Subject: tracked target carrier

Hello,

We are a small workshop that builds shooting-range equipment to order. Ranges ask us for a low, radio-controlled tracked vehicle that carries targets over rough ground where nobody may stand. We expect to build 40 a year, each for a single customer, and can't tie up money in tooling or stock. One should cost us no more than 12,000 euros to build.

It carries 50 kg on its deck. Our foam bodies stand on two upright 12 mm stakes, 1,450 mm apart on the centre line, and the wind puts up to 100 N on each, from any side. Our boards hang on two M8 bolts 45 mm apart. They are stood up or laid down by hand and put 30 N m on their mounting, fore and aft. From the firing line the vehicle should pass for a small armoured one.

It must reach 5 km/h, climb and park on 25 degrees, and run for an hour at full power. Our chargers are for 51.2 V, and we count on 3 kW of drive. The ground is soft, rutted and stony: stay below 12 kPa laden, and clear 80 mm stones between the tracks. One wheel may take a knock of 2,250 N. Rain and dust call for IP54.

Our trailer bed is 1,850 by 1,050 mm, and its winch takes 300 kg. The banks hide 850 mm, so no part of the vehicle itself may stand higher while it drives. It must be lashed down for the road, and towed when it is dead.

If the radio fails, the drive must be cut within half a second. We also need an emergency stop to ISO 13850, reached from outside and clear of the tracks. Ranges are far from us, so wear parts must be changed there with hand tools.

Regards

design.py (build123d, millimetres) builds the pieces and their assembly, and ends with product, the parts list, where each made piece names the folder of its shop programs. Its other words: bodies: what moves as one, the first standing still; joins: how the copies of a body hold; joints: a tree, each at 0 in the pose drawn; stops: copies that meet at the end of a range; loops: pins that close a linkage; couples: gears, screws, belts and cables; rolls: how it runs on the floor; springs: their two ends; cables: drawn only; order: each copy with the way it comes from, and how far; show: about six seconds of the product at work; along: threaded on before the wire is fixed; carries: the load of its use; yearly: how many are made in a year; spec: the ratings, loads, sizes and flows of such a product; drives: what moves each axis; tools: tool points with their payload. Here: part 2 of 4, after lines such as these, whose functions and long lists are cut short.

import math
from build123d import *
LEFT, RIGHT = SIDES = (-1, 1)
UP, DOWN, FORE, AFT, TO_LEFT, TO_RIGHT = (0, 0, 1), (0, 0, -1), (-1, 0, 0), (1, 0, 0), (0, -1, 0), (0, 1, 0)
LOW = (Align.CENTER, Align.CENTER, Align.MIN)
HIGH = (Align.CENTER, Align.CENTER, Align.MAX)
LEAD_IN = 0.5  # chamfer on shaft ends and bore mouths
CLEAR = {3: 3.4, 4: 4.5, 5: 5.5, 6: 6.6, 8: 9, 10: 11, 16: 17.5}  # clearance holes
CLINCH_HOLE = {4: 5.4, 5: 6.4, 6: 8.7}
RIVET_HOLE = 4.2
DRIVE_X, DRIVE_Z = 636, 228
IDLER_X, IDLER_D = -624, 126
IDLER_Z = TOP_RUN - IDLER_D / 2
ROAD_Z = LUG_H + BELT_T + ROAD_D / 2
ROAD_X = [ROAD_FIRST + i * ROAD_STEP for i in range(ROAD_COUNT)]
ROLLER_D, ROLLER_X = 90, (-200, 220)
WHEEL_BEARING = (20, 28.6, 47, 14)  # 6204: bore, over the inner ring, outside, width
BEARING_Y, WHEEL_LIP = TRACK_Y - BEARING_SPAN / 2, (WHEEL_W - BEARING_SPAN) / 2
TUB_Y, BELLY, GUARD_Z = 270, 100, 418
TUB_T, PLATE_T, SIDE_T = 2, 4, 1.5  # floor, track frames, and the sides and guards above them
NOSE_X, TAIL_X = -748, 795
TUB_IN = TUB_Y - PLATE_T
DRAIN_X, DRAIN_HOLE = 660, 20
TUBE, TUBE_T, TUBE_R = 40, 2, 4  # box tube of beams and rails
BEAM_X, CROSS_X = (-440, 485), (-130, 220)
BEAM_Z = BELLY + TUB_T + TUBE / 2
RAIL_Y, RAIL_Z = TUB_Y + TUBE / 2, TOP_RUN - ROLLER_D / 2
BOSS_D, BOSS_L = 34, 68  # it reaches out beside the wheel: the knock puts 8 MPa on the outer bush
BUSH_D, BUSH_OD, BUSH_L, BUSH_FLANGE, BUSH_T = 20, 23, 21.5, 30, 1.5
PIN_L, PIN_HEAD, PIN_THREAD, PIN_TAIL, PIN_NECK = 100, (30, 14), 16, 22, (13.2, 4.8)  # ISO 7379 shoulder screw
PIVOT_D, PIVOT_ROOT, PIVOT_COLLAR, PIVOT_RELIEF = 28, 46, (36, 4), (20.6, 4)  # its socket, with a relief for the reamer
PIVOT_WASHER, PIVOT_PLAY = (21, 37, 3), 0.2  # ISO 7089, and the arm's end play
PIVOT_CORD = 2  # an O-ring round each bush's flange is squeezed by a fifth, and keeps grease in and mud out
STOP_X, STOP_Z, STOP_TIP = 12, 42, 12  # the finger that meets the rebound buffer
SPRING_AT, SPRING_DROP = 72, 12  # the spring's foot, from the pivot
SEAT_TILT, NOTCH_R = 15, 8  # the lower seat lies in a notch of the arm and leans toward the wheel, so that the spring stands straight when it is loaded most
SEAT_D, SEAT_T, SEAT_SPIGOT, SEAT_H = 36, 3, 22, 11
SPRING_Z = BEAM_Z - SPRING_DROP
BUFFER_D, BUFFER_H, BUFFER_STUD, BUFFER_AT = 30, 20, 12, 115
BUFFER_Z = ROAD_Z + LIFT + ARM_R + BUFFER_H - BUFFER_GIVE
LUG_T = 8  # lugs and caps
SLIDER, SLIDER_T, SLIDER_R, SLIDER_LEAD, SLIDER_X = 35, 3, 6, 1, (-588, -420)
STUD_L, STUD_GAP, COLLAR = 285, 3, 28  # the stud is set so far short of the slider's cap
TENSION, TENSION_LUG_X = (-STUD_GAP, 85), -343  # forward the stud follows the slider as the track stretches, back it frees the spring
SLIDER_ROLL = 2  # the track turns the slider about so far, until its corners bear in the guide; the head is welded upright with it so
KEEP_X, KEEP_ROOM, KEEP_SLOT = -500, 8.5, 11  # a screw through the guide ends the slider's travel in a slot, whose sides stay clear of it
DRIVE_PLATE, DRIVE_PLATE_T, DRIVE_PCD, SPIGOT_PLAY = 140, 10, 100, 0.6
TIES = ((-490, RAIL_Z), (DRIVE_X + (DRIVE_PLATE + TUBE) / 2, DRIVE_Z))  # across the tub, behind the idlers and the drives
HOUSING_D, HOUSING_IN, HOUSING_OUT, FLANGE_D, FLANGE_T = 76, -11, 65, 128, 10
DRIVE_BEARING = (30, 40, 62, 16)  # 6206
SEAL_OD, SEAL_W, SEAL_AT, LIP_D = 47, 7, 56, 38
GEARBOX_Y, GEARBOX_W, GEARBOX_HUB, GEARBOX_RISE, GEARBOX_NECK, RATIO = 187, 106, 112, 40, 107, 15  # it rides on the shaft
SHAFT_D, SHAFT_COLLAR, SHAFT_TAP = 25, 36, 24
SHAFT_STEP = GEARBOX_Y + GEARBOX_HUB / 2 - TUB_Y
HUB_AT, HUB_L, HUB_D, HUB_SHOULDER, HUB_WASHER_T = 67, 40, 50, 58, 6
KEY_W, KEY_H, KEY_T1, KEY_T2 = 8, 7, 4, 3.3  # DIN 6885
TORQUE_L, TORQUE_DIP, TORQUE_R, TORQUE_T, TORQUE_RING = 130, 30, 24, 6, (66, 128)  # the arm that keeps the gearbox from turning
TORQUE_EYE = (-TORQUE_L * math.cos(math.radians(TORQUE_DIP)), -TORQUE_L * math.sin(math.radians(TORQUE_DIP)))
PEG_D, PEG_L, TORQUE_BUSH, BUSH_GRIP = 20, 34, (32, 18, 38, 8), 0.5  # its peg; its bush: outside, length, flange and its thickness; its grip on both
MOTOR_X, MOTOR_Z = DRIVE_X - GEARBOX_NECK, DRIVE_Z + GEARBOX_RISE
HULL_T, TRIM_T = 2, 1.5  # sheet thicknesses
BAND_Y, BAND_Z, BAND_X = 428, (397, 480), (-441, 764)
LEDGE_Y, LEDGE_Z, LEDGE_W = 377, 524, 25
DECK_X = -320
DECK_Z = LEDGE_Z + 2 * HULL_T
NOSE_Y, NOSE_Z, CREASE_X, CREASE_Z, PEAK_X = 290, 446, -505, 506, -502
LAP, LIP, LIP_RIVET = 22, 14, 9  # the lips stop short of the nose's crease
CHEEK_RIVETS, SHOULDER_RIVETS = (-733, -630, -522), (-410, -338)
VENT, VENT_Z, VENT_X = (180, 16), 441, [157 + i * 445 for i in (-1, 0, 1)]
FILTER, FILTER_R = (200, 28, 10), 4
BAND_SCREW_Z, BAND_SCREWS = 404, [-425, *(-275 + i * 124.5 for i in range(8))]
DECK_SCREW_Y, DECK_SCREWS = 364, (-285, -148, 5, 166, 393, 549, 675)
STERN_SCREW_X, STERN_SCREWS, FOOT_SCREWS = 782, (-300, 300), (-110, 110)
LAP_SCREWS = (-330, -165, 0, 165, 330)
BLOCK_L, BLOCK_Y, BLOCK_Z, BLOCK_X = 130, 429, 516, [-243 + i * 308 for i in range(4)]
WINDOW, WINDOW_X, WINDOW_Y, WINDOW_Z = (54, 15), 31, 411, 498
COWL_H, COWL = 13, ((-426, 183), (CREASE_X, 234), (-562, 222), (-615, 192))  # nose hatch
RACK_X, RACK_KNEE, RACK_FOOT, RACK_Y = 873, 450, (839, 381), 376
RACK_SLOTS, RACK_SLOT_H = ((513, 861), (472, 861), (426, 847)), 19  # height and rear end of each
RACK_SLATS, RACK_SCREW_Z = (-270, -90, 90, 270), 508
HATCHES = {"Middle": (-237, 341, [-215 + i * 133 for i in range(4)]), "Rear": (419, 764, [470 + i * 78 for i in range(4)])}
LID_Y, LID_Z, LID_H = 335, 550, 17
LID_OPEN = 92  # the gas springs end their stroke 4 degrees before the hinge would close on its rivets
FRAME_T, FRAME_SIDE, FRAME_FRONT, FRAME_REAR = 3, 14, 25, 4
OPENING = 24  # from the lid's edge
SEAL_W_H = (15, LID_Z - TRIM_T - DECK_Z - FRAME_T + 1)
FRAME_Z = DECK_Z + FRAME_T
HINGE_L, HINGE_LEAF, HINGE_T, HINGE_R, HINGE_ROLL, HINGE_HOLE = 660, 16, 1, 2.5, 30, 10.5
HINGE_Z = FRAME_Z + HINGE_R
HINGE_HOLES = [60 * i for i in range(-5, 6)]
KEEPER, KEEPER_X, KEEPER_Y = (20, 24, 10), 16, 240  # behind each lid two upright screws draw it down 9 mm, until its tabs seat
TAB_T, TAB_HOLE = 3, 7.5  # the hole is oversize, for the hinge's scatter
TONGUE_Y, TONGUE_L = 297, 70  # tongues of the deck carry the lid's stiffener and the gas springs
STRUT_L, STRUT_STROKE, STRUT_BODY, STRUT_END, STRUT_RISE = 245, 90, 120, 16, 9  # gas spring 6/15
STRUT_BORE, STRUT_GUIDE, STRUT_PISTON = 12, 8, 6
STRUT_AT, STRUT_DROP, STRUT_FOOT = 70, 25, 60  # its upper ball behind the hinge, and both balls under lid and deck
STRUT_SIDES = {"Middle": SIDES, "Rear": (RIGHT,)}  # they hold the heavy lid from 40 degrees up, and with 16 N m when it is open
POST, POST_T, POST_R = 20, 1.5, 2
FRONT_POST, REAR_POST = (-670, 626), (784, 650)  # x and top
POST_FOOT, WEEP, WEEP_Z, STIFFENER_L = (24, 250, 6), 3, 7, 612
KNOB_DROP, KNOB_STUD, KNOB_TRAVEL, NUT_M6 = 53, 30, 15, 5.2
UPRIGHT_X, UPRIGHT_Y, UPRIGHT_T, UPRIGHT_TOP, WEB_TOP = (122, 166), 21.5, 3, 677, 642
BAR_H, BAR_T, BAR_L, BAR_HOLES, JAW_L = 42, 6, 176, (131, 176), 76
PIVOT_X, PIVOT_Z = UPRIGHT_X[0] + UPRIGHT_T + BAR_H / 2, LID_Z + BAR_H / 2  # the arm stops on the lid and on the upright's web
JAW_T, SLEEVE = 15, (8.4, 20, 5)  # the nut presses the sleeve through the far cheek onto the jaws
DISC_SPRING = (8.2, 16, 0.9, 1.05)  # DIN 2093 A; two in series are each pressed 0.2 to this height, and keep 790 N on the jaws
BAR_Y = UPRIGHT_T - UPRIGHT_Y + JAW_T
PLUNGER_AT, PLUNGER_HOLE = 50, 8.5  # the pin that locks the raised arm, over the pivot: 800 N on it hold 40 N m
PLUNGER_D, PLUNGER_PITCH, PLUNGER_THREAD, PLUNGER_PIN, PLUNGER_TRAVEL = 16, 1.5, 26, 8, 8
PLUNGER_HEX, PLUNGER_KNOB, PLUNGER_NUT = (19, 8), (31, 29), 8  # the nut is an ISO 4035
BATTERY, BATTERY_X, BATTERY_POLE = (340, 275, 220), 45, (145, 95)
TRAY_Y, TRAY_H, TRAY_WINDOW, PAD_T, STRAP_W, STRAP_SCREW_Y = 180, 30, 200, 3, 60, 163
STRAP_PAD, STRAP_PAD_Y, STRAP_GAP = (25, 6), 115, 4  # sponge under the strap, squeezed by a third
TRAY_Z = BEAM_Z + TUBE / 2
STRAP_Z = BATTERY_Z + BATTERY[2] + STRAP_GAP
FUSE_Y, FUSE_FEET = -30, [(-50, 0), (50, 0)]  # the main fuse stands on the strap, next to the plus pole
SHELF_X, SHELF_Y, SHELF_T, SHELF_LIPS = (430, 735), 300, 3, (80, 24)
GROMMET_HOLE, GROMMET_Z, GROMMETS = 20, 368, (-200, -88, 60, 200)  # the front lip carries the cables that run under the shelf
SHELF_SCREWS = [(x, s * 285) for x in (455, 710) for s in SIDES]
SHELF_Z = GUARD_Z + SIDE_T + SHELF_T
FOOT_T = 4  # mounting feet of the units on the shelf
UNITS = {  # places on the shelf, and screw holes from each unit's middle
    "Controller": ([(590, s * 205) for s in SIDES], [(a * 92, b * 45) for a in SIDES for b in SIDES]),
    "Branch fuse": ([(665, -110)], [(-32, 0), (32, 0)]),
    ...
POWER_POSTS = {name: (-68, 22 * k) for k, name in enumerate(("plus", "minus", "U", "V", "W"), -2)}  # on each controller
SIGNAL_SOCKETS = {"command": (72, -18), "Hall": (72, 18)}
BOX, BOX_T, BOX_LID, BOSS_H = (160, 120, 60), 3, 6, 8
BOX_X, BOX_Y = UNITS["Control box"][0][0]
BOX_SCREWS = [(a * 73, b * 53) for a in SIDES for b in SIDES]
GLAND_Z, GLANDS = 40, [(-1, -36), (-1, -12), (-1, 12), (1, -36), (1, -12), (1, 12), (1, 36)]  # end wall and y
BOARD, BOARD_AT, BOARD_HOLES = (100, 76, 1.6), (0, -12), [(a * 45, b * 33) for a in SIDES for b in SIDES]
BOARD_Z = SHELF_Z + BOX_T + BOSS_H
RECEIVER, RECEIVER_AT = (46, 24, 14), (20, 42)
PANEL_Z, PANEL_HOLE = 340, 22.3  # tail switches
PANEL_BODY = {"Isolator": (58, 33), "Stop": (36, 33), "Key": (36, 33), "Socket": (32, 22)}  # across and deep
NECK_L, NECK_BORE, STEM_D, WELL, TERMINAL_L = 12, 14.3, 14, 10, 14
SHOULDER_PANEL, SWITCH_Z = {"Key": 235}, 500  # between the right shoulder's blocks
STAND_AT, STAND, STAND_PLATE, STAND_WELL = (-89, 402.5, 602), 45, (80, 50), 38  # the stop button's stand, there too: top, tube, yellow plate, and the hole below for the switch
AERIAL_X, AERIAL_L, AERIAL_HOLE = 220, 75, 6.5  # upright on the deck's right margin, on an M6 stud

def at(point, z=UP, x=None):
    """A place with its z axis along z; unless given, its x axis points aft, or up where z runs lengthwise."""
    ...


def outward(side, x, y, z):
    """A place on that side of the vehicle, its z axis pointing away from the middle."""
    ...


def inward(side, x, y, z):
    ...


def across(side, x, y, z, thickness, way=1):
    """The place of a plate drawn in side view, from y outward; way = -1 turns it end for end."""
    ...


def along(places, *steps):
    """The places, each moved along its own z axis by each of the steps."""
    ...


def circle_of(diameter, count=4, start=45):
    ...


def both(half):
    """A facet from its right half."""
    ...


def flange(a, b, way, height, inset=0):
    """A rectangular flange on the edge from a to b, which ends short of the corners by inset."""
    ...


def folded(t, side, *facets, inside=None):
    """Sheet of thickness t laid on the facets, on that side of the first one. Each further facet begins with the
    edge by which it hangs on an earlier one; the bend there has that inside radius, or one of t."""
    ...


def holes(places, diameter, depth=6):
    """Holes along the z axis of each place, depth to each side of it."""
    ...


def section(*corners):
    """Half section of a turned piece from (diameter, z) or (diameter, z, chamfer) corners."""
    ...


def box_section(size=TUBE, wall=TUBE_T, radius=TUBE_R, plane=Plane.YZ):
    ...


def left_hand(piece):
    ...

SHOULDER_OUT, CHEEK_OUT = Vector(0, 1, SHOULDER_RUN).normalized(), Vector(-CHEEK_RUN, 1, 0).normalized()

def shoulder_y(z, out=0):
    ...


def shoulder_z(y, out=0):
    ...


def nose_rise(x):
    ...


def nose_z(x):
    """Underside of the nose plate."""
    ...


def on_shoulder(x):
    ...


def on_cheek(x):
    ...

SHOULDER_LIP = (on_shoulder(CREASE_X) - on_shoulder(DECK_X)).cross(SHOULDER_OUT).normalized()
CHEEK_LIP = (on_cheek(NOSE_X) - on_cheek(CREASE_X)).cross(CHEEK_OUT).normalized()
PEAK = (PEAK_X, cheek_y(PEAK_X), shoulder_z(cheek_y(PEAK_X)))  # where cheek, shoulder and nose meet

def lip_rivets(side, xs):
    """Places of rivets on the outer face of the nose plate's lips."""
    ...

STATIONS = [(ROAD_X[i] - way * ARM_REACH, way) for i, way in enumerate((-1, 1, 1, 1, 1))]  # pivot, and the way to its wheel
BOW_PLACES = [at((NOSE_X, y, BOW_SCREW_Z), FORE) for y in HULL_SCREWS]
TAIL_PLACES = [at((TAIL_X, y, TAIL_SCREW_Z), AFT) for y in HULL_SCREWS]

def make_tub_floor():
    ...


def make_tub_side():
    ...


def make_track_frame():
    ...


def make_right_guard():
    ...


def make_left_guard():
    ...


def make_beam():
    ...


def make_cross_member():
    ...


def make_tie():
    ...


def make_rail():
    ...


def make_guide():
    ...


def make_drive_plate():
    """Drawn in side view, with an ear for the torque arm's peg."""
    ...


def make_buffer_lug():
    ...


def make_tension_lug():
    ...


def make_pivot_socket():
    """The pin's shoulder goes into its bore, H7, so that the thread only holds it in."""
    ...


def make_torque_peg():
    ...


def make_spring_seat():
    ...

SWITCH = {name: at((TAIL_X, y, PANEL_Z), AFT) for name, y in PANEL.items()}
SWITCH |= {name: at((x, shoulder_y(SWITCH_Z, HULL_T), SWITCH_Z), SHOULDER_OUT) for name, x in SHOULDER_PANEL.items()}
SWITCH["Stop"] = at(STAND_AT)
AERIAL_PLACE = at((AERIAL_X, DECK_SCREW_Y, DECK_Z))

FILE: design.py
def side_shell():
    """Side band, shoulder and the ledge that the deck is screwed to."""
    knee = [(x, BAND_Y, BAND_Z[1]) for x in BAND_X]
    eave = [(x, LEDGE_Y, LEDGE_Z) for x in (TAIL_X, DECK_X)]
    with BuildPart() as shell:
        add(folded(HULL_T, SHOULDER_OUT, [*knee, *eave, PEAK], flange(*knee, DOWN, BAND_Z[1] - BAND_Z[0]), flange(*eave, (0, -1, 0), LEDGE_W, 3)))
        with BuildSketch(Plane.XZ.offset(-BAND_Y)):
            with Locations(*[(x, VENT_Z) for x in VENT_X]):
                SlotOverall(*VENT)
        extrude(amount=-HULL_T, mode=Mode.SUBTRACT)
        holes([outward(RIGHT, x, BAND_Y, BAND_SCREW_Z) for x in BAND_SCREWS], CLEAR[4])
        holes([at((x, DECK_SCREW_Y, LEDGE_Z)) for x in DECK_SCREWS], CLINCH_HOLE[5])
        holes(lip_rivets(RIGHT, SHOULDER_RIVETS), RIVET_HOLE)
    return shell.part


def make_right_shell():
    with BuildPart() as shell:
        add(side_shell())
        holes([SWITCH[name] for name in SHOULDER_PANEL], PANEL_HOLE)
        holes([at((*STAND_AT[:2], shoulder_z(STAND_AT[1])))], STAND_WELL, 25)
        holes([AERIAL_PLACE], AERIAL_HOLE)
    return shell.part


def make_left_shell():
    return left_hand(side_shell())


def make_stop_stand():
    """Square tube, its foot cut to the shoulder's slope."""
    x, y, top = STAND_AT
    with BuildPart() as stand:
        extrude(box_section(STAND, TUBE_T, TUBE_R, Plane(at((x, y, top - HULL_T)))), BAND_Z[1] - top)
        split(bisect_by=Plane(at((x, y, shoulder_z(y, HULL_T)), SHOULDER_OUT)))
    return stand.part


def make_stop_plate():
    with BuildPart() as plate:
        with BuildSketch():
            RectangleRounded(*STAND_PLATE, 6)
            Circle(PANEL_HOLE / 2, mode=Mode.SUBTRACT)
        extrude(amount=-HULL_T)
    return plate.part


def make_right_cheek():
    tip = [(NOSE_X, NOSE_Y, z) for z in (NOSE_Z - 3, GUARD_Z)]
    with BuildPart() as cheek:
        add(folded(HULL_T, CHEEK_OUT, [*((BAND_X[0], BAND_Y, z) for z in BAND_Z), PEAK, *tip]))
        holes(lip_rivets(RIGHT, CHEEK_RIVETS), RIVET_HOLE)
    return cheek.part


def make_left_cheek():
    return left_hand(make_right_cheek())


RACK_PLACES = [at((TAIL_X, y, RACK_SCREW_Z), AFT) for y in RACK_SLATS]
STERN_PLACES, FOOT_PLACES = ([at((STERN_SCREW_X, y, DECK_Z)) for y in ys] for ys in (STERN_SCREWS, FOOT_SCREWS))
DECK_PLACES = [at((x, side * DECK_SCREW_Y, DECK_Z)) for side in SIDES for x in DECK_SCREWS]
WASHER_PLACES = [place for place in DECK_PLACES if round(place.position.X) in DECK_SCREWS[1::2]]
LAP_PLACES = [at((DECK_X + 13, y, DECK_Z)) for y in LAP_SCREWS]


def make_tail_plate():
    edge = [(TAIL_X, LEDGE_Y, z) for z in (BAND_Z[0], LEDGE_Z)]
    wing = [*edge, *((BAND_X[1], BAND_Y, z) for z in reversed(BAND_Z))]
    with BuildPart() as tail:
        add(folded(HULL_T, AFT, both(edge), wing, [(x, -y, z) for x, y, z in wing], flange(*both(edge[1:]), FORE, LEDGE_W, LEDGE_W + 1)))
        holes(TAIL_PLACES, CLEAR[5])
        holes(STERN_PLACES + FOOT_PLACES + RACK_PLACES, CLINCH_HOLE[5])
    return tail.part


def opening(hatch):
    front, rear, _ = HATCHES[hatch]
    with BuildSketch() as sketch:
        with Locations(((front + rear) / 2, 0)):
            RectangleRounded(rear - front - 2 * OPENING, 2 * (LID_Y - OPENING), 12)
    return sketch.sketch


def frame_rivets(hatch):
    return [at((x, side * (LID_Y + FRAME_SIDE / 2), FRAME_Z)) for side in SIDES for x in HATCHES[hatch][2]]


def leaf_rivets(hatch):
    return [at((HATCHES[hatch][0] - HINGE_R - HINGE_HOLE, y, FRAME_Z + HINGE_T)) for y in HINGE_HOLES[::2]]


def lid_rivets(hatch):
    return [at((HATCHES[hatch][0] - HINGE_T, y, HINGE_Z + HINGE_HOLE), FORE) for y in HINGE_HOLES[1::2]]


def keepers(hatch):
    """The places of the lid's screws, on the top faces of their keepers."""
    return [at((HATCHES[hatch][1] + KEEPER_X, side * KEEPER_Y, DECK_Z + KEEPER[2])) for side in SIDES]


def strut_ends(hatch, side):
    """Where a gas spring's studs seat on the lid's lug and on the deck's: its whole length apart when the lid is open."""
    hinge = Vector(HATCHES[hatch][0] - HINGE_R, side * TONGUE_Y, HINGE_Z)
    upper, drop = Vector(STRUT_AT, 0, LID_Z - TRIM_T - STRUT_DROP - HINGE_Z), DECK_Z - HULL_T - STRUT_DROP - HINGE_Z
    raised = upper.rotate(Axis.Y, -LID_OPEN)
    return [hinge + upper, hinge + Vector(raised.X + math.sqrt(STRUT_L ** 2 - (raised.Z - drop) ** 2), 0, drop)]


STRUTS = [(hatch, side) for hatch, sides in STRUT_SIDES.items() for side in sides]


def make_deck():
    tongues = [*((PIVOT_X, side) for side in SIDES), *((strut_ends(hatch, side)[1].X, side) for hatch, side in STRUTS)]
    with BuildPart() as deck:
        with BuildSketch(Plane.XY.offset(DECK_Z)):
            with Locations((DECK_X + 1, 0)):
                RectangleRounded(TAIL_X + HULL_T - DECK_X - 1, 2 * (LEDGE_Y - 1), 2, align=(Align.MIN, Align.CENTER))
            for hatch in HATCHES:
                add(opening(hatch), mode=Mode.SUBTRACT)
            with Locations(*[(x, side * (TONGUE_Y + LID_Y) / 2) for x, side in tongues]):
                RectangleRounded(TONGUE_L, LID_Y - TONGUE_Y, 4)
        extrude(amount=-HULL_T)
        holes(DECK_PLACES + STERN_PLACES + FOOT_PLACES, CLEAR[5])
        holes(LAP_PLACES, CLINCH_HOLE[5])
        holes([AERIAL_PLACE], AERIAL_HOLE)
        holes([p for hatch in HATCHES for p in frame_rivets(hatch) + leaf_rivets(hatch)], RIVET_HOLE, 8)
    return deck.part


def make_nose_plate():
    upper, lower = [tuple(on_shoulder(x)) for x in (DECK_X, CREASE_X)], [tuple(on_cheek(x)) for x in (CREASE_X, NOSE_X)]
    lips = [flange(*upper, SHOULDER_LIP, LIP, 7), flange(*lower, CHEEK_LIP, LIP, 4)]
    lips[0][2] += (lips[0][3] - lips[0][2]).normalized() * LIP  # mitred, as the shoulder ends there
    with BuildPart() as nose:
        add(folded(HULL_T, UP, both(lower), [*both(upper[1:]), *reversed(both(upper[:1]))], flange(*both(upper[:1]), AFT, LAP),
                   flange(*both(lower[1:]), DOWN, NOSE_Z - GUARD_Z, 3), *lips, *([(p.X, -p.Y, p.Z) for p in lip] for lip in lips)))
        holes([p for side in SIDES for p in lip_rivets(side, CHEEK_RIVETS + SHOULDER_RIVETS)], RIVET_HOLE, 3)
        holes(LAP_PLACES + BOW_PLACES, CLEAR[5])
    return nose.part


def make_nose_hatch():
    """A blind cover, creased with the nose."""
    corners = [(x, y, nose_z(x) + HULL_T + COWL_H) for x, y in COWL]
    rear, front = both(corners[:2]), both(corners[1:])
    walls = []
    for facet, x in ((rear, DECK_X), (front, NOSE_X)):
        down = Vector(nose_rise(x), 0, -1).normalized()
        walls += [flange(a, b, down, (COWL_H + HULL_T) * -down.Z - HULL_T, 3) for a, b in zip(facet, facet[1:] + facet[:1]) if not a[0] == b[0] == CREASE_X]
    with BuildPart() as hatch:
        add(folded(TRIM_T, DOWN, front, rear[1:] + rear[:1], *walls))
    return hatch.part


def window(gap=0):
    """A lens of two arcs with rounded tips."""
    half, rise = WINDOW[0] / 2 + 2 - gap, WINDOW[1] / 2 - gap
    with BuildSketch() as lens:
        with BuildLine():
            for way in SIDES:
                ThreePointArc((-half, 0), (0, way * rise), (half, 0))
        make_face()
        fillet(lens.vertices(), 2.5)
    return lens.sketch


def make_shoulder_block():
    half, foot, back = BLOCK_L / 2, shoulder_z(BLOCK_Y - TRIM_T, HULL_T), shoulder_y(BLOCK_Z - TRIM_T, HULL_T)
    top = [(half, back, BLOCK_Z), (half, BLOCK_Y, BLOCK_Z), (-half, BLOCK_Y, BLOCK_Z), (-half, back, BLOCK_Z)]
    near, far = BLOCK_Y - 2 * TRIM_T, shoulder_y(BLOCK_Z - 10, HULL_T)
    ends = [[(x, far, BLOCK_Z), (x, near, BLOCK_Z), (x, near, shoulder_z(near, HULL_T)), (x, far, BLOCK_Z - 10)] for x in (-half, half)]
    with BuildPart() as block:
        add(folded(TRIM_T, DOWN, top, flange(top[1], top[2], DOWN, BLOCK_Z - foot, 0), *ends))
        for face in (Plane(outward(RIGHT, 0, BLOCK_Y, WINDOW_Z)), Plane(at((0, WINDOW_Y, BLOCK_Z)))):
            with BuildSketch(face):
                with GridLocations(2 * WINDOW_X, 0, 2, 1):
                    add(window())
                with GridLocations(BLOCK_L - 18, 16, 2, 2):
                    Circle(2)
                SlotOverall(21, 3, rotation=90)
            extrude(amount=-TRIM_T, mode=Mode.SUBTRACT)
        with BuildSketch(Plane(at((0, back + 5, BLOCK_Z)))):
            with GridLocations(2 * WINDOW_X, 0, 2, 1):
                SlotOverall(46, 3)
        extrude(amount=-TRIM_T, mode=Mode.SUBTRACT)
    return block.part


def make_block_insert():
    with BuildPart() as insert:
        extrude(window(0.2), -HULL_T, dir=UP)
    return insert.part


def make_vent_filter():
    with BuildPart() as pad:
        with BuildSketch():
            RectangleRounded(*FILTER[:2], FILTER_R)
        extrude(amount=FILTER[2])
    return pad.part


RACK_LINE = [(TAIL_X + HULL_T, DECK_Z), (RACK_X, DECK_Z), (RACK_X, RACK_KNEE), RACK_FOOT]


def make_rack():
    edges = [both([(x, RACK_Y, z)]) for x, z in RACK_LINE]
    facets = [a + b[::-1] for a, b in zip(edges, edges[1:])]
    slant = (Vector(edges[2][0]) + Vector(edges[3][1])) / 2
    with BuildPart() as rack:
        add(folded(HULL_T, DOWN, *facets, flange(*edges[0], DOWN, DECK_Z - RACK_SCREW_Z + 10)))
        holes(RACK_PLACES, CLEAR[5])
        for middle, out in (((RACK_X, 0, RACK_SCREW_Z), AFT), ((RACK_X, 0, RACK_SLOTS[1][0]), AFT), (slant, (RACK_KNEE - RACK_FOOT[1], 0, RACK_FOOT[0] - RACK_X))):
            with BuildSketch(Plane(at(middle, out, (0, 1, 0)))):  # slots of the rear face
                with Locations(*[(y, 0) for y in RACK_SLATS]):
                    SlotOverall(160, 16)
            extrude(amount=-HULL_T, mode=Mode.SUBTRACT)
    return rack.part


def make_rack_side():
    front = RACK_LINE[0][0]
    with BuildPart() as side:
        with BuildSketch() as outline:
            Polygon(*reversed(RACK_LINE), (front, RACK_FOOT[1]), align=None)
            fillet(outline.vertices(), 2 * HULL_T)
            for z, end in RACK_SLOTS:
                with Locations(((front + 4 + end) / 2, z)):
                    RectangleRounded(end - front - 4, RACK_SLOT_H, 7, mode=Mode.SUBTRACT)
        extrude(amount=HULL_T, dir=UP)
    return side.part


def hatch_frame(hatch):
    front, rear, _ = HATCHES[hatch]
    with BuildPart() as frame:
        with BuildSketch(Plane.XY.offset(DECK_Z)):
            with Locations((front - FRAME_FRONT, 0)):
                RectangleRounded(rear - front + FRAME_FRONT + FRAME_REAR, 2 * (LID_Y + FRAME_SIDE), 3, align=(Align.MIN, Align.CENTER))
            add(opening(hatch), mode=Mode.SUBTRACT)
        extrude(amount=FRAME_T)
        holes(frame_rivets(hatch) + leaf_rivets(hatch), RIVET_HOLE)
    return frame.part


def make_middle_frame():
    return hatch_frame("Middle")


def make_rear_frame():
    return hatch_frame("Rear")


def lid(hatch):
    top = both([(x, LID_Y, LID_Z) for x in HATCHES[hatch][:2]])
    with BuildPart() as piece:
        add(folded(TRIM_T, DOWN, top, *(flange(a, b, DOWN, LID_H, 2 * TRIM_T) for a, b in zip(top, top[1:] + top[:1]))))
        holes(lid_rivets(hatch), RIVET_HOLE, 3)
    return piece.part


def make_middle_lid():
    return lid("Middle")


def make_rear_lid():
    return lid("Rear")


def hatch_seal(hatch):
    """It stands round the opening, inside every hole of lid and frame."""
    width, height = SEAL_W_H
    with BuildPart() as seal:
        with BuildSketch(Plane.XY.offset(FRAME_Z)):
            offset(opening(hatch), width)
            add(opening(hatch), mode=Mode.SUBTRACT)
        extrude(amount=height)
    return seal.part


def make_middle_seal():
    return hatch_seal("Middle")


def make_rear_seal():
    return hatch_seal("Rear")


def hinge_leaf(fixed):
    """The pin runs along z and the leaf lies toward -x."""
    rolls = [(0, 0, (i + 0.5) * HINGE_ROLL - HINGE_L / 2) for i in range(HINGE_L // HINGE_ROLL)]
    with BuildPart() as leaf:
        with Locations((0, -HINGE_R, 0)):
            Box(HINGE_LEAF, HINGE_T, HINGE_L, align=(Align.MAX, Align.MIN, Align.CENTER))
        Cylinder(HINGE_R, HINGE_L)
        with Locations(*rolls[1::2]):
            Cylinder(HINGE_R + 0.6, HINGE_ROLL + 0.3, mode=Mode.SUBTRACT)
        Cylinder(1.5 if fixed else 1.55, HINGE_L, mode=Mode.ADD if fixed else Mode.SUBTRACT)
        holes([at((-HINGE_HOLE, -HINGE_R, z), (0, 1, 0)) for z in HINGE_HOLES], RIVET_HOLE)
    return leaf.part


def make_hinge_fixed_leaf():
    return hinge_leaf(True)


def make_hinge_moving_leaf():
    return hinge_leaf(False)


def make_lid_keeper():
    with BuildPart() as keeper:
        with BuildSketch():
            RectangleRounded(*KEEPER[:2], 3)
            Circle(6 / 2, mode=Mode.SUBTRACT)
        extrude(amount=KEEPER[2])
    return keeper.part


def make_lid_tab():
    """Its hole lies at the origin, and its front edge is welded to the lid's rear flange."""
    with BuildPart() as tab:
        with BuildSketch() as outline:
            with Locations((-KEEPER_X, 0)):
                Rectangle(KEEPER_X + KEEPER[0] / 2, KEEPER[1], align=(Align.MIN, Align.CENTER))
            fillet(outline.vertices().group_by(Axis.X)[-1], 6)
            Circle(TAB_HOLE / 2, mode=Mode.SUBTRACT)
        extrude(amount=TAB_T)
    return tab.part


def make_strut_lug():
    with BuildPart() as piece:
        with BuildSketch() as outline:
            Polygon((STRUT_FOOT / 2, STRUT_DROP), (-STRUT_FOOT / 2, STRUT_DROP), (-7, -9), (7, -9), align=None)
            fillet(outline.vertices().group_by(Axis.Y)[0], 6)
            Circle(6 / 2, mode=Mode.SUBTRACT)
        extrude(amount=LUG_T)
    return piece.part


def make_ball_stud():
    with BuildPart() as stud:
        extrude(hexagon(8), 3)
        Cylinder(2.2, STRUT_RISE, align=LOW)
        Cylinder(3, 10, align=HIGH)
        with Locations((0, 0, STRUT_RISE)):
            Sphere(4)
    return stud.part


def ball_socket(shank):
    """A socket round a ball at the origin, whose stud comes from -z, on a turned shank along x."""
    with BuildPart() as socket:
        with Locations((0, 0, -2.4)):
            Cylinder(6.5, 8, align=LOW)
        revolve(Rot(0, 90, 0) * shank, Axis.X)
        Sphere(4.1, mode=Mode.SUBTRACT)
    return socket.part


def make_strut_tube():
    end, floor = STRUT_END + STRUT_BODY, STRUT_END + 6
    return ball_socket(section((0, 5), (8, 5), (8, STRUT_END), (15, STRUT_END, 2), (15, end, 1), (6.2, end), (6.2, end - STRUT_GUIDE), (STRUT_BORE, end - STRUT_GUIDE),
                               (STRUT_BORE, floor), (0, floor)))


def make_strut_rod():
    """Its piston meets the tube's guide at the end of the stroke."""
    piston, d = STRUT_L - STRUT_END - STRUT_BODY + STRUT_GUIDE, STRUT_BORE - 0.2
    return ball_socket(section((0, 5), (8, 5), (8, STRUT_END), (6, STRUT_END), (6, piston), (d, piston), (d, piston + STRUT_PISTON), (0, piston + STRUT_PISTON)))


def make_stiffener():
    with BuildPart() as stiffener:  # under the bracket and under the front post
        extrude(box_section(POST, POST_T, POST_R), STIFFENER_L / 2, both=True)
    return stiffener.part


def make_post_foot():
    with BuildPart() as piece:
        with BuildSketch():
            RectangleRounded(*POST_FOOT[:2], 4)
            with Locations(*[(STERN_SCREW_X - REAR_POST[0], y) for y in FOOT_SCREWS]):
                Circle(CLEAR[5] / 2, mode=Mode.SUBTRACT)
        extrude(amount=POST_FOOT[2])
    return piece.part


def post(height, rise=0):
    """Square tube on z = 0, its foot cut to the slope that it stands on, with the clamp screw's hole toward -y."""
    with BuildPart() as tube:
        extrude(box_section(POST, POST_T, POST_R, Plane.XY.offset(height)), -height - POST)
        split(bisect_by=Plane(at((0, 0, 0), (-rise, 0, 1))))
        holes([outward(LEFT, 0, POST / 2, height - KNOB_DROP)], CLEAR[6])
        holes([at((-POST / 2, 0, WEEP_Z), FORE)], WEEP)  # lets the rain out
    return tube.part


FRONT_POST_Z = nose_z(FRONT_POST[0]) + HULL_T * math.hypot(1, nose_rise(NOSE_X))
REAR_POST_Z = DECK_Z + POST_FOOT[2]


def make_front_post():
    return post(FRONT_POST[1] - FRONT_POST_Z, nose_rise(NOSE_X))


def make_rear_post():
    return post(REAR_POST[1] - REAR_POST_Z)


def make_upright():
    front, rear = UPRIGHT_X
    flat = front + 2 * UPRIGHT_T
    radius = (rear - flat) / 2
    cheeks = [[(front, y, LID_Z), (front, y, UPRIGHT_TOP - radius), (rear, y, UPRIGHT_TOP - radius), (rear, y, LID_Z)] for y in (-UPRIGHT_Y, UPRIGHT_Y)]
    with BuildPart() as upright:
        add(folded(UPRIGHT_T, AFT, both([(front, UPRIGHT_Y, LID_Z), (front, UPRIGHT_Y, WEB_TOP)]), *cheeks))
        with Locations(*[outward(side, flat + radius, UPRIGHT_Y, UPRIGHT_TOP - radius) for side in SIDES]):
            Cylinder(radius, UPRIGHT_T, align=HIGH)
        holes([outward(LEFT, PIVOT_X, UPRIGHT_Y, PIVOT_Z)], 8.4)
        holes([outward(RIGHT, PIVOT_X, UPRIGHT_Y, PIVOT_Z)], SLEEVE[1] + 0.4)
        holes([outward(RIGHT, PIVOT_X, UPRIGHT_Y, PIVOT_Z + PLUNGER_AT)], PLUNGER_D + 0.5)
    return upright.part


def make_target_arm():
    with BuildPart() as arm:
        with BuildSketch() as outline:
            with Locations((BAR_L / 2 + 0.5, 0)):
                SlotCenterToCenter(BAR_L - 1, BAR_H)
            with Locations((-BAR_H / 2, -BAR_H / 2)):  # the heel clears the lid as it turns
                Rectangle(BAR_H / 2 + 1, BAR_H, align=(Align.MIN, Align.MIN), mode=Mode.SUBTRACT)
            Circle(BAR_H / 2 - 1)
            Circle(8.4 / 2, mode=Mode.SUBTRACT)
            with Locations((PLUNGER_AT, 0)):
                Circle(PLUNGER_HOLE / 2, mode=Mode.SUBTRACT)
            with Locations(*[(x, 0) for x in BAR_HOLES]):
                Circle(CLEAR[8] / 2, mode=Mode.SUBTRACT)
        extrude(amount=BAR_T)
    return arm.part


def make_friction_jaw():
    front = UPRIGHT_X[0] + 2 * UPRIGHT_T + 0.5 - PIVOT_X
    with BuildPart() as jaw:
        with BuildSketch():
            with Locations((front, 0)):
                Rectangle(JAW_L - front, BAR_H, align=(Align.MIN, Align.CENTER))
            with Locations((JAW_L, 0)):
                Circle(BAR_H / 2)
            Circle(CLEAR[8] / 2, mode=Mode.SUBTRACT)
        extrude(amount=JAW_T)
    return jaw.part


# ---------------------------------------------------------------- battery and electrics

STRAP_PLACES = [at((BATTERY_X, side * STRAP_SCREW_Y, TRAY_Z + HULL_T)) for side in SIDES]
FUSE_PLACE = at((BATTERY_X, FUSE_Y, STRAP_Z + HULL_T), UP, (0, 1, 0))
FUSE_PLACES = [FUSE_PLACE * Pos(*p) for p in FUSE_FEET]
SHELF_PLACES = [at((x, y, SHELF_Z)) for x, y in SHELF_SCREWS]
GROMMET_PLACES = [at((SHELF_X[0], y, GROMMET_Z), FORE) for y in GROMMETS]
UNIT_PLACES = [at((x + u, y + v, SHELF_Z)) for places, feet in UNITS.values() for x, y in places for u, v in feet]


def make_battery_tray():
    base = both([(BATTERY_X + way * (BATTERY[0] / 2 + 1), TRAY_Y, TRAY_Z + HULL_T) for way in SIDES])
    with BuildPart() as tray:
        add(folded(HULL_T, DOWN, base, flange(base[1], base[2], UP, TRAY_H), flange(base[3], base[0], UP, TRAY_H)))
        with BuildSketch(Plane.XY.offset(TRAY_Z)):
            with Locations((BATTERY_X, 0)):
                RectangleRounded(TRAY_WINDOW, TRAY_WINDOW, 20)
        extrude(amount=HULL_T, mode=Mode.SUBTRACT)
        holes(STRAP_PLACES, CLINCH_HOLE[6])
    return tray.part


def make_battery_pad():
    with BuildPart() as pad:
        with BuildSketch():
            RectangleRounded(BATTERY[0] - 6, BATTERY[1] - 6, 8)
        extrude(amount=PAD_T)
    return pad.part


def make_battery_strap():
    y, top, foot = BATTERY[1] / 2 + 1, STRAP_Z, TRAY_Z + HULL_T
    edge = lambda y, z: [(BATTERY_X + way * STRAP_W / 2, y, z) for way in SIDES]
    with BuildPart() as strap:
        add(folded(HULL_T, UP, edge(y, top) + edge(-y, top)[::-1], *(flange(*edge(side * y, top), DOWN, top - foot) for side in SIDES),
                   *(flange(*edge(side * y, foot), (0, side, 0), TRAY_Y - y) for side in SIDES)))
        holes(STRAP_PLACES, CLEAR[6])
        holes(FUSE_PLACES, CLINCH_HOLE[5])
    return strap.part


def make_strap_pad():
    with BuildPart() as pad:
        Box(STRAP_W, *STRAP_PAD, align=HIGH)
    return pad.part


def make_battery():
    with BuildPart() as battery:
        Box(*BATTERY, align=LOW)
        fillet(battery.edges(), 6)
        with Locations(*[(BATTERY_POLE[0], side * BATTERY_POLE[1], BATTERY[2]) for side in SIDES]):
            Cylinder(14, 5, align=LOW)
            Cylinder(7, 18, align=LOW)
        with Locations((BATTERY_POLE[0], 0, BATTERY[2])):  # charging port
            Box(24, 30, 16, align=LOW)
        with Locations((-BATTERY_POLE[0] + 20, 0, BATTERY[2])):  # handle
            Box(20, 130, 26, align=LOW)
            Box(20, 106, 18, align=LOW, mode=Mode.SUBTRACT)
    return battery.part


def make_shelf():
    top = both([(x, SHELF_Y, SHELF_Z) for x in SHELF_X])
    with BuildPart() as shelf:
        add(folded(SHELF_T, DOWN, top, *(flange(*edge, DOWN, lip, SHELF_Y - TUB_IN + 7) for edge, lip in zip((top[::3], top[1:3]), SHELF_LIPS))))
        holes(GROMMET_PLACES, GROMMET_HOLE)
        holes(SHELF_PLACES, CLEAR[5])
        holes(UNIT_PLACES, CLINCH_HOLE[5])
    return shelf.part


def foot(screws, length, width):
    """The mounting plate of an electrical unit."""
    with BuildSketch() as plate:
        RectangleRounded(length, width, 5)
        with Locations(*screws):
            Circle(CLEAR[5] / 2, mode=Mode.SUBTRACT)
    return plate.sketch


def make_controller():
    with BuildPart() as controller:
        extrude(foot(UNITS["Controller"][1], 200, 120), FOOT_T)
        Box(168, 120, 42, align=LOW)
        with Locations((8, 0, 42)):
            with GridLocations(0, 12, 1, 10):
                Box(96, 3, 10, align=LOW)
        with Locations(*[(x, y, 42) for x, y in POWER_POSTS.values()]):
            Cylinder(6, 20, align=LOW)
        with Locations(*[(x, y, 42) for x, y in SIGNAL_SOCKETS.values()]):  # keyed
            Box(16, 22, 14, align=LOW)
    return controller.part


def make_fuse():
    with BuildPart() as fuse:
        extrude(foot(FUSE_FEET, 116, 36), FOOT_T)
        Box(84, 36, 18, align=LOW)
        Box(30, 20, 28, align=LOW)
        with GridLocations(62, 0, 2, 1):
            Cylinder(7, 50, align=LOW)
    return fuse.part


def make_branch_fuse():
    with BuildPart() as fuse:
        extrude(foot(UNITS["Branch fuse"][1], 78, 22), FOOT_T)
        Box(48, 22, 14, align=LOW)
        Box(19, 6, 26, align=LOW)
        with GridLocations(34, 0, 2, 1):
            Cylinder(4, 30, align=LOW)
    return fuse.part


def make_contactor():
    with BuildPart() as contactor:
        extrude(foot(UNITS["Contactor"][1], 92, 40), FOOT_T)
        Cylinder(29, 46, align=LOW)
        with GridLocations(30, 0, 2, 1):
            Cylinder(7, 64, align=LOW)
        Box(3, 44, 64, align=LOW)
    return contactor.part


def make_resistor():
    with BuildPart() as resistor:
        extrude(foot(UNITS["Resistor"][1], 94, 30), FOOT_T)
        Box(66, 26, 24, align=LOW)
        with Locations((0, 0, 24)):
            with GridLocations(0, 6, 1, 4):
                Box(66, 3, 4, mode=Mode.SUBTRACT)
    return resistor.part


def make_brake_relay():
    with BuildPart() as relay:
        extrude(foot(UNITS["Brake relay"][1], 94, 30), FOOT_T)
        with BuildSketch():
            RectangleRounded(66, 30, 3)
        extrude(amount=34)
    return relay.part

def make_converter():
    with BuildPart() as converter:
        extrude(foot(UNITS["Converter"][1], 58, 90), FOOT_T)
        Box(58, 62, 34, align=LOW)
        with GridLocations(0, 8, 1, 8):
            Box(58, 3, 40, align=LOW)
    return converter.part


def make_control_box():
    with BuildPart() as box:
        extrude(foot(UNITS["Control box"][1], 130, 152), FOOT_T)
        with BuildSketch():
            RectangleRounded(*BOX[:2], 6)
        extrude(amount=BOX[2])
        with BuildSketch(Plane.XY.offset(BOX_T)):
            RectangleRounded(BOX[0] - 2 * BOX_T, BOX[1] - 2 * BOX_T, 3)
            with Locations(*BOX_SCREWS):
                Rectangle(10, 10, mode=Mode.SUBTRACT)
        extrude(amount=BOX[2], mode=Mode.SUBTRACT)
        with Locations(*[(BOARD_AT[0] + x, BOARD_AT[1] + y, BOX_T) for x, y in BOARD_HOLES]):
            Cylinder(3.5, BOSS_H, align=LOW)
            Cylinder(1.5, BOSS_H, align=LOW, mode=Mode.SUBTRACT)
        holes([at((*p, BOX[2])) for p in BOX_SCREWS], 4, 12)
        holes([at((end * BOX[0] / 2, y, GLAND_Z), AFT) for end, y in GLANDS], 12.2)
    return box.part


def make_control_box_lid():
    with BuildPart() as cover:
        with BuildSketch():
            RectangleRounded(*BOX[:2], 6)
        extrude(amount=BOX_LID)
        fillet(cover.edges().group_by(Axis.Z)[-1], 2)
        Box(BOX[0] - 26, BOX[1] - 2 * BOX_T, BOX_LID - BOX_T, align=LOW, mode=Mode.SUBTRACT)
        holes([at((*p, 0)) for p in BOX_SCREWS], CLEAR[4], BOX_LID)
    return cover.part


def make_mixer_board():
    with BuildPart() as board:
        with BuildSketch():
            Rectangle(*BOARD[:2])
            with Locations(*BOARD_HOLES):
                Circle(1.6, mode=Mode.SUBTRACT)
        extrude(amount=BOARD[2])
    return board.part


def make_receiver():
    with BuildPart() as receiver:
        Box(*RECEIVER, align=LOW)
        fillet(receiver.edges().filter_by(Axis.Z), 2)
    return receiver.part


def make_grommet():
    with BuildPart() as grommet:  # the cone leads it into the hole
        revolve(section((14, 3, 1), (26, 3, 1.5), (26, 0), (GROMMET_HOLE, 0), (GROMMET_HOLE, -SHELF_T), (GROMMET_HOLE + 2, -SHELF_T), (GROMMET_HOLE - 2, -SHELF_T - 5), (14, -SHELF_T - 5)))
    return grommet.part


def make_gland():
    with BuildPart() as gland:
        revolve(section((7, -8), (12, -8), (12, 5.5), (16.7, 5.5), (16.7, 22, 2.3), (7, 22)))
        extrude(hexagon(15, 12), 3.5)
    return gland.part


def make_gland_nut():
    with BuildPart() as nut:
        extrude(hexagon(15, 12), 2.8)
    return nut.part


def make_drain_plug():
    with BuildPart() as plug:  # the cone leads it into the hole
        revolve(section((0, 3), (DRAIN_HOLE + 8, 3, 1.5), (DRAIN_HOLE + 8, 0), (DRAIN_HOLE, 0), (DRAIN_HOLE, -TUB_T), (DRAIN_HOLE + 2, -TUB_T), (DRAIN_HOLE - 2, -TUB_T - 3), (0, -TUB_T - 3)))
    return plug.part


def panel_body(name):
    """A switch behind the panel, whose face is z = 0, with its M22 neck through the hole."""
    width, depth = PANEL_BODY[name]
    with BuildPart() as body:
        revolve(section((0, -depth), (width, -depth, 3), (width, -TUB_T), (22, -TUB_T), (22, NECK_L, LEAD_IN), (NECK_BORE, NECK_L),
                        (NECK_BORE, NECK_L - WELL + 2.2), (18.3, NECK_L - WELL + 2.2), (18.3, NECK_L - WELL), (0, NECK_L - WELL)))
        with Locations((0, 0, -depth)):
            with GridLocations(0, width / 2, 1, 2):  # terminals
                Cylinder(width / 8, TERMINAL_L, align=HIGH)
    return body.part


def make_stop_switch():
    return panel_body("Stop")


def make_stop_button():
    with BuildPart() as head:
        revolve(section((0, NECK_L - 5), (STEM_D, NECK_L - 5), (STEM_D, 18), (40, 18), (40, 32), (0, 32)))
        fillet(head.edges().group_by(Axis.Z)[-1], 9.5)
    return head.part


def make_key_switch():
    return panel_body("Key")


def barrel():
    """The section of a switch's turning part, whose collar lies in the body."""
    floor = NECK_L - WELL
    return section((0, floor), (18, floor), (18, floor + 2), (STEM_D, floor + 2), (STEM_D, NECK_L + 0.2), (20, NECK_L + 0.2), (20, NECK_L + 3, LEAD_IN), (0, NECK_L + 3))


def make_key():
    with BuildPart() as key:
        revolve(barrel())
        with BuildSketch(Plane.XZ):
            with Locations((0, 18)):
                Rectangle(8, 10)
            with Locations((0, 31)):
                RectangleRounded(20, 22, 6)
        extrude(amount=1, both=True)
    return key.part


def make_isolator():
    return panel_body("Isolator")


def make_isolator_handle():
    with BuildPart() as key:
        revolve(barrel())
        with BuildSketch(Plane.XY.offset(NECK_L + 2)):
            SlotOverall(17, 8)
        extrude(amount=22)
    return key.part


def make_charging_socket():
    return panel_body("Socket")


def make_panel_nut():
    with BuildPart() as nut:
        with BuildSketch():
            Circle(14.5)
            with PolarLocations(14.5, 12):
                Circle(1.45, mode=Mode.SUBTRACT)
            Circle(11, mode=Mode.SUBTRACT)
        extrude(amount=6)
    return nut.part


def make_aerial():
    with BuildPart() as aerial:
        revolve(section((0, -12), (6, -12), (6, 0), (13, 0), (13, 16), (10, 20), (8, AERIAL_L, 2), (0, AERIAL_L)))
    return aerial.part


# ---------------------------------------------------------------- standard parts

BUTTON_HEAD = {3: (5.7, 1.65), 4: (7.6, 2.2), 5: (9.5, 2.75), 6: (10.5, 3.3), 8: (14, 4.4), 10: (17.5, 5.5)}  # ISO 7380
CAP_HEAD = {3: 5.5, 8: 13, 10: 16}  # ISO 4762
BUTTON_KEY, CAP_KEY = {4: 2.5, 5: 3, 6: 4, 8: 5, 10: 6}, {3: 2.5, 8: 6, 10: 8}
SPANNER = {6: 10, 8: 13, 10: 16, 16: 24}
NUT_H = {6: NUT_M6, 8: 6.8, 16: 14.8}  # ISO 4032
# ISO 15976, length and grip: 4 x 8 grips 1.5 to 3, 4 x 10 to 5, 4 x 12 to 6.5
RIVETS = {"Nose": (10, 2 * HULL_T), "Frame": (12, FRAME_T + HULL_T), "Leaf": (12, HINGE_T + FRAME_T + HULL_T), "Lid": (8, HINGE_T + TRIM_T)}
CLINCH_BODY = {4: (7.9, 2), 5: (8.7, 2), 6: (11, 4)}


def hexagon(flats, bore=0, z=0):
    with BuildSketch(Plane.XY.offset(z)) as sketch:
        RegularPolygon(flats / 2, 6, major_radius=False)
        if bore:
            Circle(bore / 2, mode=Mode.SUBTRACT)
    return sketch.sketch


def make_button_screw(d, length):
    wide, high = BUTTON_HEAD[d]
    with BuildPart() as screw:
        revolve(section((0, -length), (d, -length, 0.12 * d), (d, 0), (wide, 0), (wide, 0.15 * high), (0.9 * wide, 0.4 * high), (0.7 * wide, 0.75 * high), (0.42 * wide, high), (0, high)))
        extrude(hexagon(BUTTON_KEY[d], z=0.4 * high), high, mode=Mode.SUBTRACT)
    return screw.part


def make_cap_screw(d, length):
    with BuildPart() as screw:
        revolve(section((0, -length), (d, -length, 0.6), (d, 0), (CAP_HEAD[d], 0), (CAP_HEAD[d], d, 0.09 * d), (0, d)))
        extrude(hexagon(CAP_KEY[d], z=0.45 * d), d, mode=Mode.SUBTRACT)
    return screw.part


def make_nut(d, collar=0):
    with BuildPart() as nut:
        extrude(hexagon(SPANNER[d], d), NUT_H[d])
        if collar:  # with a nylon insert
            revolve(section((d, NUT_H[d]), (0.94 * SPANNER[d], NUT_H[d]), (0.8 * SPANNER[d], NUT_H[d] + collar), (d, NUT_H[d] + collar)))
    return nut.part


def make_ring(bore, outside, width):
    """A washer, a sleeve, or one ring of a ball bearing."""
    with BuildPart() as ring:
        revolve(section((bore, 0), (outside, 0), (outside, width), (bore, width)))
    return ring.part


def make_clinch_nut(d):
    wide, high = CLINCH_BODY[d]
    with BuildPart() as nut:
        revolve(section((d, -0.9), (CLINCH_HOLE[d], -0.9), (CLINCH_HOLE[d], 0), (wide, 0), (wide, high), (d, high)))
    return nut.part


def make_rivet(name):
    """A 4 mm blind rivet, as set."""
    length, grip = RIVETS[name]
    with BuildPart() as rivet:
        revolve(section((0, 0.5), (2.45, 0.5), (2.45, 1.7), (5.6, 1.35), (8.4, 0.6), (8.4, 0), (4, 0), (4, -grip), (5.8, -grip - 0.8), (5.8, -grip - 2), (4.3, 1.5 - length), (0, 1.5 - length)))
    return rivet.part


def make_pivot_pin():
    d, (head, high), (neck, neck_l) = BUSH_D - 0.03, PIN_HEAD, PIN_NECK  # h8, ground
    with BuildPart() as pin:
        revolve(section((0, -PIN_TAIL), (PIN_THREAD, -PIN_TAIL, 1.2), (PIN_THREAD, -neck_l), (neck, -neck_l), (neck, 0), (d, 0, 0.6), (d, PIN_L), (head, PIN_L),
                        (head, PIN_L + high, 1.2), (0, PIN_L + high)))
        extrude(hexagon(10, z=PIN_L + 0.4 * high), high, mode=Mode.SUBTRACT)
    return pin.part


def make_pivot_seal():
    with BuildPart() as ring:
        Torus((BUSH_FLANGE + PIVOT_CORD) / 2, PIVOT_CORD / 2)
    return ring.part


def make_torque_bush():
    outside, length, wide, high = TORQUE_BUSH
    bore, outside = PEG_D - BUSH_GRIP, outside + 2 * BUSH_GRIP
    with BuildPart() as bush:
        revolve(section((bore, high - length), (outside, high - length, 1), (outside, 0), (wide, 0), (wide, high), (bore, high, 1)))
    return bush.part


def make_disc_spring():
    """As pressed, its rim on z = 0."""
    bore, outside, thickness, height = DISC_SPRING
    with BuildPart() as disc:
        revolve(section((outside, 0), (outside, thickness), (bore, height), (bore, height - thickness)))
    return disc.part


def make_plunger_body():
    with BuildPart() as body:
        revolve(section((0, -PLUNGER_THREAD), (PLUNGER_D, -PLUNGER_THREAD, 0.9), (PLUNGER_D, 0), (0, 0)))
        extrude(hexagon(PLUNGER_HEX[0]), PLUNGER_HEX[1])
        Cylinder(PLUNGER_PIN / 2 + 0.03, 2 * PLUNGER_THREAD, mode=Mode.SUBTRACT)
    return body.part


def make_plunger_pin():
    tip, low, (wide, high) = -PLUNGER_THREAD - PLUNGER_TRAVEL, PLUNGER_HEX[1] + 0.3, PLUNGER_KNOB
    with BuildPart() as pin:
        revolve(section((0, tip), (PLUNGER_PIN, tip, 0.6), (PLUNGER_PIN, low), (0.6 * wide, low), (0.6 * wide, low + 0.3 * high), (wide, low + 0.6 * high), (wide, low + high), (0, low + high)))
        fillet(pin.edges().group_by(Axis.Z)[-1], 8)
    return pin.part


def make_plunger_nut():
    with BuildPart() as nut:
        extrude(hexagon(SPANNER[PLUNGER_D], PLUNGER_D), PLUNGER_NUT)
    return nut.part


def make_tension_stud():
    with BuildPart() as stud:
        revolve(section((0, 0), (16, 0, 0.6), (16, -STUD_L, 0.6), (0, -STUD_L)))
    return stud.part


def make_bush():
    with BuildPart() as bush:
        revolve(section((BUSH_D, BUSH_T - BUSH_L), (BUSH_OD, BUSH_T - BUSH_L, 0.7), (BUSH_OD, 0), (BUSH_FLANGE, 0), (BUSH_FLANGE, BUSH_T), (BUSH_D, BUSH_T, 0.45)))
    return bush.part


def make_buffer():
    with BuildPart() as buffer:
        revolve(section((0, -BUFFER_STUD), (8, -BUFFER_STUD, 0.7), (8, 0), (BUFFER_D, 0), (BUFFER_D, BUFFER_H, 2), (0, BUFFER_H)))
    return buffer.part


def make_parallel_key(length):
    with BuildPart() as key:
        with BuildSketch():
            SlotOverall(length, KEY_W)
        extrude(amount=KEY_H)
    return key.part


def make_circlip(groove, thickness):
    outer = groove / 2
    with BuildPart() as ring:
        with BuildSketch():
            Circle(outer)
            with Locations((0, -1.1)):
                Circle(outer - 4.4, mode=Mode.SUBTRACT)
            with Locations((0, 4.3 - outer)):
                Rectangle(18, 6)
                with GridLocations(13, 0, 2, 1):
                    Circle(1.25, mode=Mode.SUBTRACT)
                Rectangle(8.1, 12, mode=Mode.SUBTRACT)
            Circle(outer, mode=Mode.INTERSECT)
        extrude(amount=thickness)
    return ring.part


def make_shaft_seal():
    d = DRIVE_BEARING[0]
    with BuildPart() as seal:
        revolve(section((d, 0.3), (d + 3, 0), (SEAL_OD, 0, 0.6), (SEAL_OD, SEAL_W, 0.6), (SEAL_OD - 4.5, SEAL_W), (SEAL_OD - 4.5, 2), (d + 4, 2), (d + 5, 6.6), (d + 3, 6.6), (d, 5), (d + 2.8, 1.6), (d, 0.7)))
    return seal.part


def make_knob():
    with BuildPart() as knob:
        with BuildSketch(Plane.XY.offset(10)) as star:
            Circle(16)
            with PolarLocations(18, 7):
                Circle(4.8, mode=Mode.SUBTRACT)
            fillet(star.vertices(), 1.9)
        extrude(amount=11)
        fillet(knob.faces().sort_by(Axis.Z)[-1].edges(), 1)
        Cylinder(6, 10, align=LOW)
        Cylinder(3.5, 13, align=LOW, mode=Mode.SUBTRACT)
    return knob.part


def make_knob_stud():
    with BuildPart() as stud:
        revolve(section((0, -KNOB_STUD), (6, -KNOB_STUD, 0.6), (6, 0), (7, 0), (7, 13), (0, 13)))
    return stud.part


# ---------------------------------------------------------------- where the copies stand

HERE = Location()
TRACK_NAME = {LEFT: "left", RIGHT: "right"}
ARMS = [(side, x, way) for side in SIDES for x, way in STATIONS]
WHEELS = [*((side, x, ROAD_Z) for side in SIDES for x in ROAD_X), *((side, IDLER_X, IDLER_Z) for side in SIDES), *((side, x, RAIL_Z) for side in SIDES for x in ROLLER_X)]
ROAD_WHEELS, IDLERS, ROLLERS = WHEELS[:len(ARMS)], WHEELS[len(ARMS):len(ARMS) + 2], WHEELS[len(ARMS) + 2:]
PIVOTS = [outward(side, x, TUB_Y, BEAM_Z) for side, x, _ in ARMS]
BOSS_Y = TUB_Y + PIVOT_COLLAR[1] + PIVOT_PLAY / 2 + BUSH_T
BUSHES = [place for side, x, _ in ARMS for place in (inward(side, x, BOSS_Y, BEAM_Z), outward(side, x, BOSS_Y + BOSS_L, BEAM_Z))]
BUFFERS = [at((x + way * BUFFER_AT, side * RAIL_Y, BUFFER_Z), UP, (side, 0, 0)) for side, x, way in ARMS]
BUFFERS += [at((x + way * (STOP_X + BUFFER_H), side * RAIL_Y, BEAM_Z + STOP_Z), (way, 0, 0), (0, 0, -side * way)) for side, x, way in ARMS]
BAND_PLACES = [outward(side, x, BAND_Y + HULL_T, BAND_SCREW_Z) for side in SIDES for x in BAND_SCREWS]
END_ARMS = [arm for arm in ARMS if arm[1] in (STATIONS[0][0], STATIONS[-1][0])]
MIDDLE_ARMS = [arm for arm in ARMS if arm not in END_ARMS]
TENSIONERS = [at((SLIDER_X[0], side * RAIL_Y, RAIL_Z), AFT) * Rot(0, 0, -side * SLIDER_ROLL) for side in SIDES]
KEEPS = [outward(side, KEEP_X, TUB_Y + TUBE, RAIL_Z) for side in SIDES]
TORQUE_Y, PEG_X, PEG_Z = GEARBOX_Y + GEARBOX_W / 2, DRIVE_X + TORQUE_EYE[0], DRIVE_Z + TORQUE_EYE[1]
KEEPERS = [place for hatch in HATCHES for place in keepers(hatch)]
STRUT_STUDS = [(side, end) for hatch, side in STRUTS for end in strut_ends(hatch, side)]
GLAND_PLACES = [at((BOX_X + end * BOX[0] / 2, BOX_Y + y, SHELF_Z + GLAND_Z), (end, 0, 0)) for end, y in GLANDS]
SLEEVE_PLACE = outward(RIGHT, PIVOT_X, BAR_Y + BAR_T + JAW_T, PIVOT_Z)
DISC_PLACE = SLEEVE_PLACE * Pos(0, 0, SLEEVE[2] + DISC_SPRING[3])
PLUNGER_PLACE = outward(RIGHT, PIVOT_X, UPRIGHT_Y + PLUNGER_NUT, PIVOT_Z + PLUNGER_AT)
POSTS = [at((FRONT_POST[0], 0, FRONT_POST_Z)), at((REAR_POST[0], 0, REAR_POST_Z), UP, FORE)]
CLAMPS = [outward(side, x, POST / 2, top - KNOB_DROP) for side, (x, top) in zip(SIDES, (FRONT_POST, REAR_POST))]
KNOB_OUT = KNOB_STUD - (POST - POST_T) + KNOB_TRAVEL  # the hub's face from the post, with the screw backed off
MOTORS = [at((MOTOR_X, side * GEARBOX_Y, MOTOR_Z), AFT) for side in SIDES]
HINGES = [(front - HINGE_R, 0, HINGE_Z) for front, _, _ in HATCHES.values()]
BOX_PLACE = at((BOX_X, BOX_Y, SHELF_Z))
BOARD_PLACE = at((BOX_X + BOARD_AT[0], BOX_Y + BOARD_AT[1], BOARD_Z))


def behind(places, step):
    """The places, moved back by step and turned over: for nuts on the far face of a stack."""
    return [place * Pos(0, 0, -step) * Rot(180, 0, 0) for place in places]


def on_wheels(wheels, *steps):
    return along([outward(side, x, BEARING_Y, z) for side, x, z in wheels], *steps)


def on_springs(arms):
    return [at((x + way * SPRING_AT, side * RAIL_Y, SPRING_Z), UP, (way, 0, 0)) for side, x, way in arms]


def on_balls(hatch, side):
    """The places of a gas spring's sockets, the x axis of each toward the other."""
    ends = strut_ends(hatch, side)
    return [at(end - (0, side * STRUT_RISE, 0), (0, -side, 0), other - end) for end, other in zip(ends, ends[::-1])]


def on_drives(*steps):
    return along([outward(side, DRIVE_X, TUB_Y, DRIVE_Z) for side in SIDES], *steps)


def on_shelf(unit):
    return [at((x, y, SHELF_Z)) for x, y in UNITS[unit][0]]


def copies(piece, places):
    return [place * piece for place in places]


def key_places(middle):
    return [at((DRIVE_X + SHAFT_D / 2 - KEY_T1, side * (TUB_Y + middle), DRIVE_Z), AFT, (0, 1, 0)) for side in SIDES]


if __name__ == "__main__":
    bore, split_d, outside, width = WHEEL_BEARING
    big_bore, big_split, big_outside, big_width = DRIVE_BEARING
    panel_screw, unit_screw, clinch_nut = make_button_screw(5, 8), make_button_screw(5, 10), make_clinch_nut(5)
    drive_screws = [place * Pos(*p) for place in on_drives(FLANGE_T) for p in circle_of(DRIVE_PCD)]
    torque_screws = [place * Pos(*p) for place in on_drives(TORQUE_Y + TORQUE_T - TUB_Y) for p in circle_of(DRIVE_PCD)]
    shaft_ends = on_drives(HUB_AT + HUB_L) + behind(on_drives(SHAFT_STEP), GEARBOX_HUB)
    axle_washer, axle_nut = make_ring(17, 30, 3), make_nut(16, 4.8)
    assembly = Compound(children=[
        HERE * make_tub_floor(),  # Tub floor-1
        *copies(make_tub_side(), [across(side, 0, TUB_IN, 0, SIDE_T) for side in SIDES]),  # Tub side
        *copies(make_track_frame(), [across(side, 0, TUB_IN, 0, PLATE_T) for side in SIDES]),  # Track frame
        HERE * make_left_guard(),  # Left guard-1
        HERE * make_right_guard(),  # Right guard-1
        *copies(make_beam(), [at((0, side * (TUB_IN - TUBE / 2), BEAM_Z)) for side in SIDES]),  # Beam
        *copies(make_cross_member(), [at((x, 0, BEAM_Z), UP, (0, 1, 0)) for x in CROSS_X]),  # Cross member
        *copies(make_tie(), [at((x, 0, z), UP, (0, 1, 0)) for x, z in TIES]),  # Tie
        at((DRAIN_X, 0, BELLY), DOWN) * make_drain_plug(),  # Drain plug-1
        *copies(make_rail(), [at((0, side * RAIL_Y, RAIL_Z)) for side in SIDES]),  # Rail
        *copies(make_guide(), [outward(side, 0, RAIL_Y, RAIL_Z) for side in SIDES]),  # Guide
        *copies(make_nut(8), KEEPS),  # Guide nut
        *copies(make_drive_plate(), [across(side, DRIVE_X, TUB_IN - DRIVE_PLATE_T, DRIVE_Z, DRIVE_PLATE_T) for side in SIDES]),  # Drive plate
        *copies(make_torque_peg(), [inward(side, PEG_X, TUB_IN, PEG_Z) for side in SIDES]),  # Torque peg
        *copies(make_buffer_lug(), BUFFERS),  # Buffer lug
        *copies(make_tension_lug(), [at((TENSION_LUG_X, side * RAIL_Y, RAIL_Z), AFT, (0, 0, -side)) for side in SIDES]),  # Tension lug
        *copies(make_pivot_socket(), PIVOTS),  # Pivot socket
        *copies(make_spring_seat(), [place * Rot(0, SEAT_TILT, 0) * Pos(0, 0, -SEAT_T) for place in on_springs(ARMS)]
                + [at((x + way * SPRING_AT, side * RAIL_Y, RAIL_Z - TUBE / 2), DOWN) for side, x, way in ARMS]),  # Spring seat
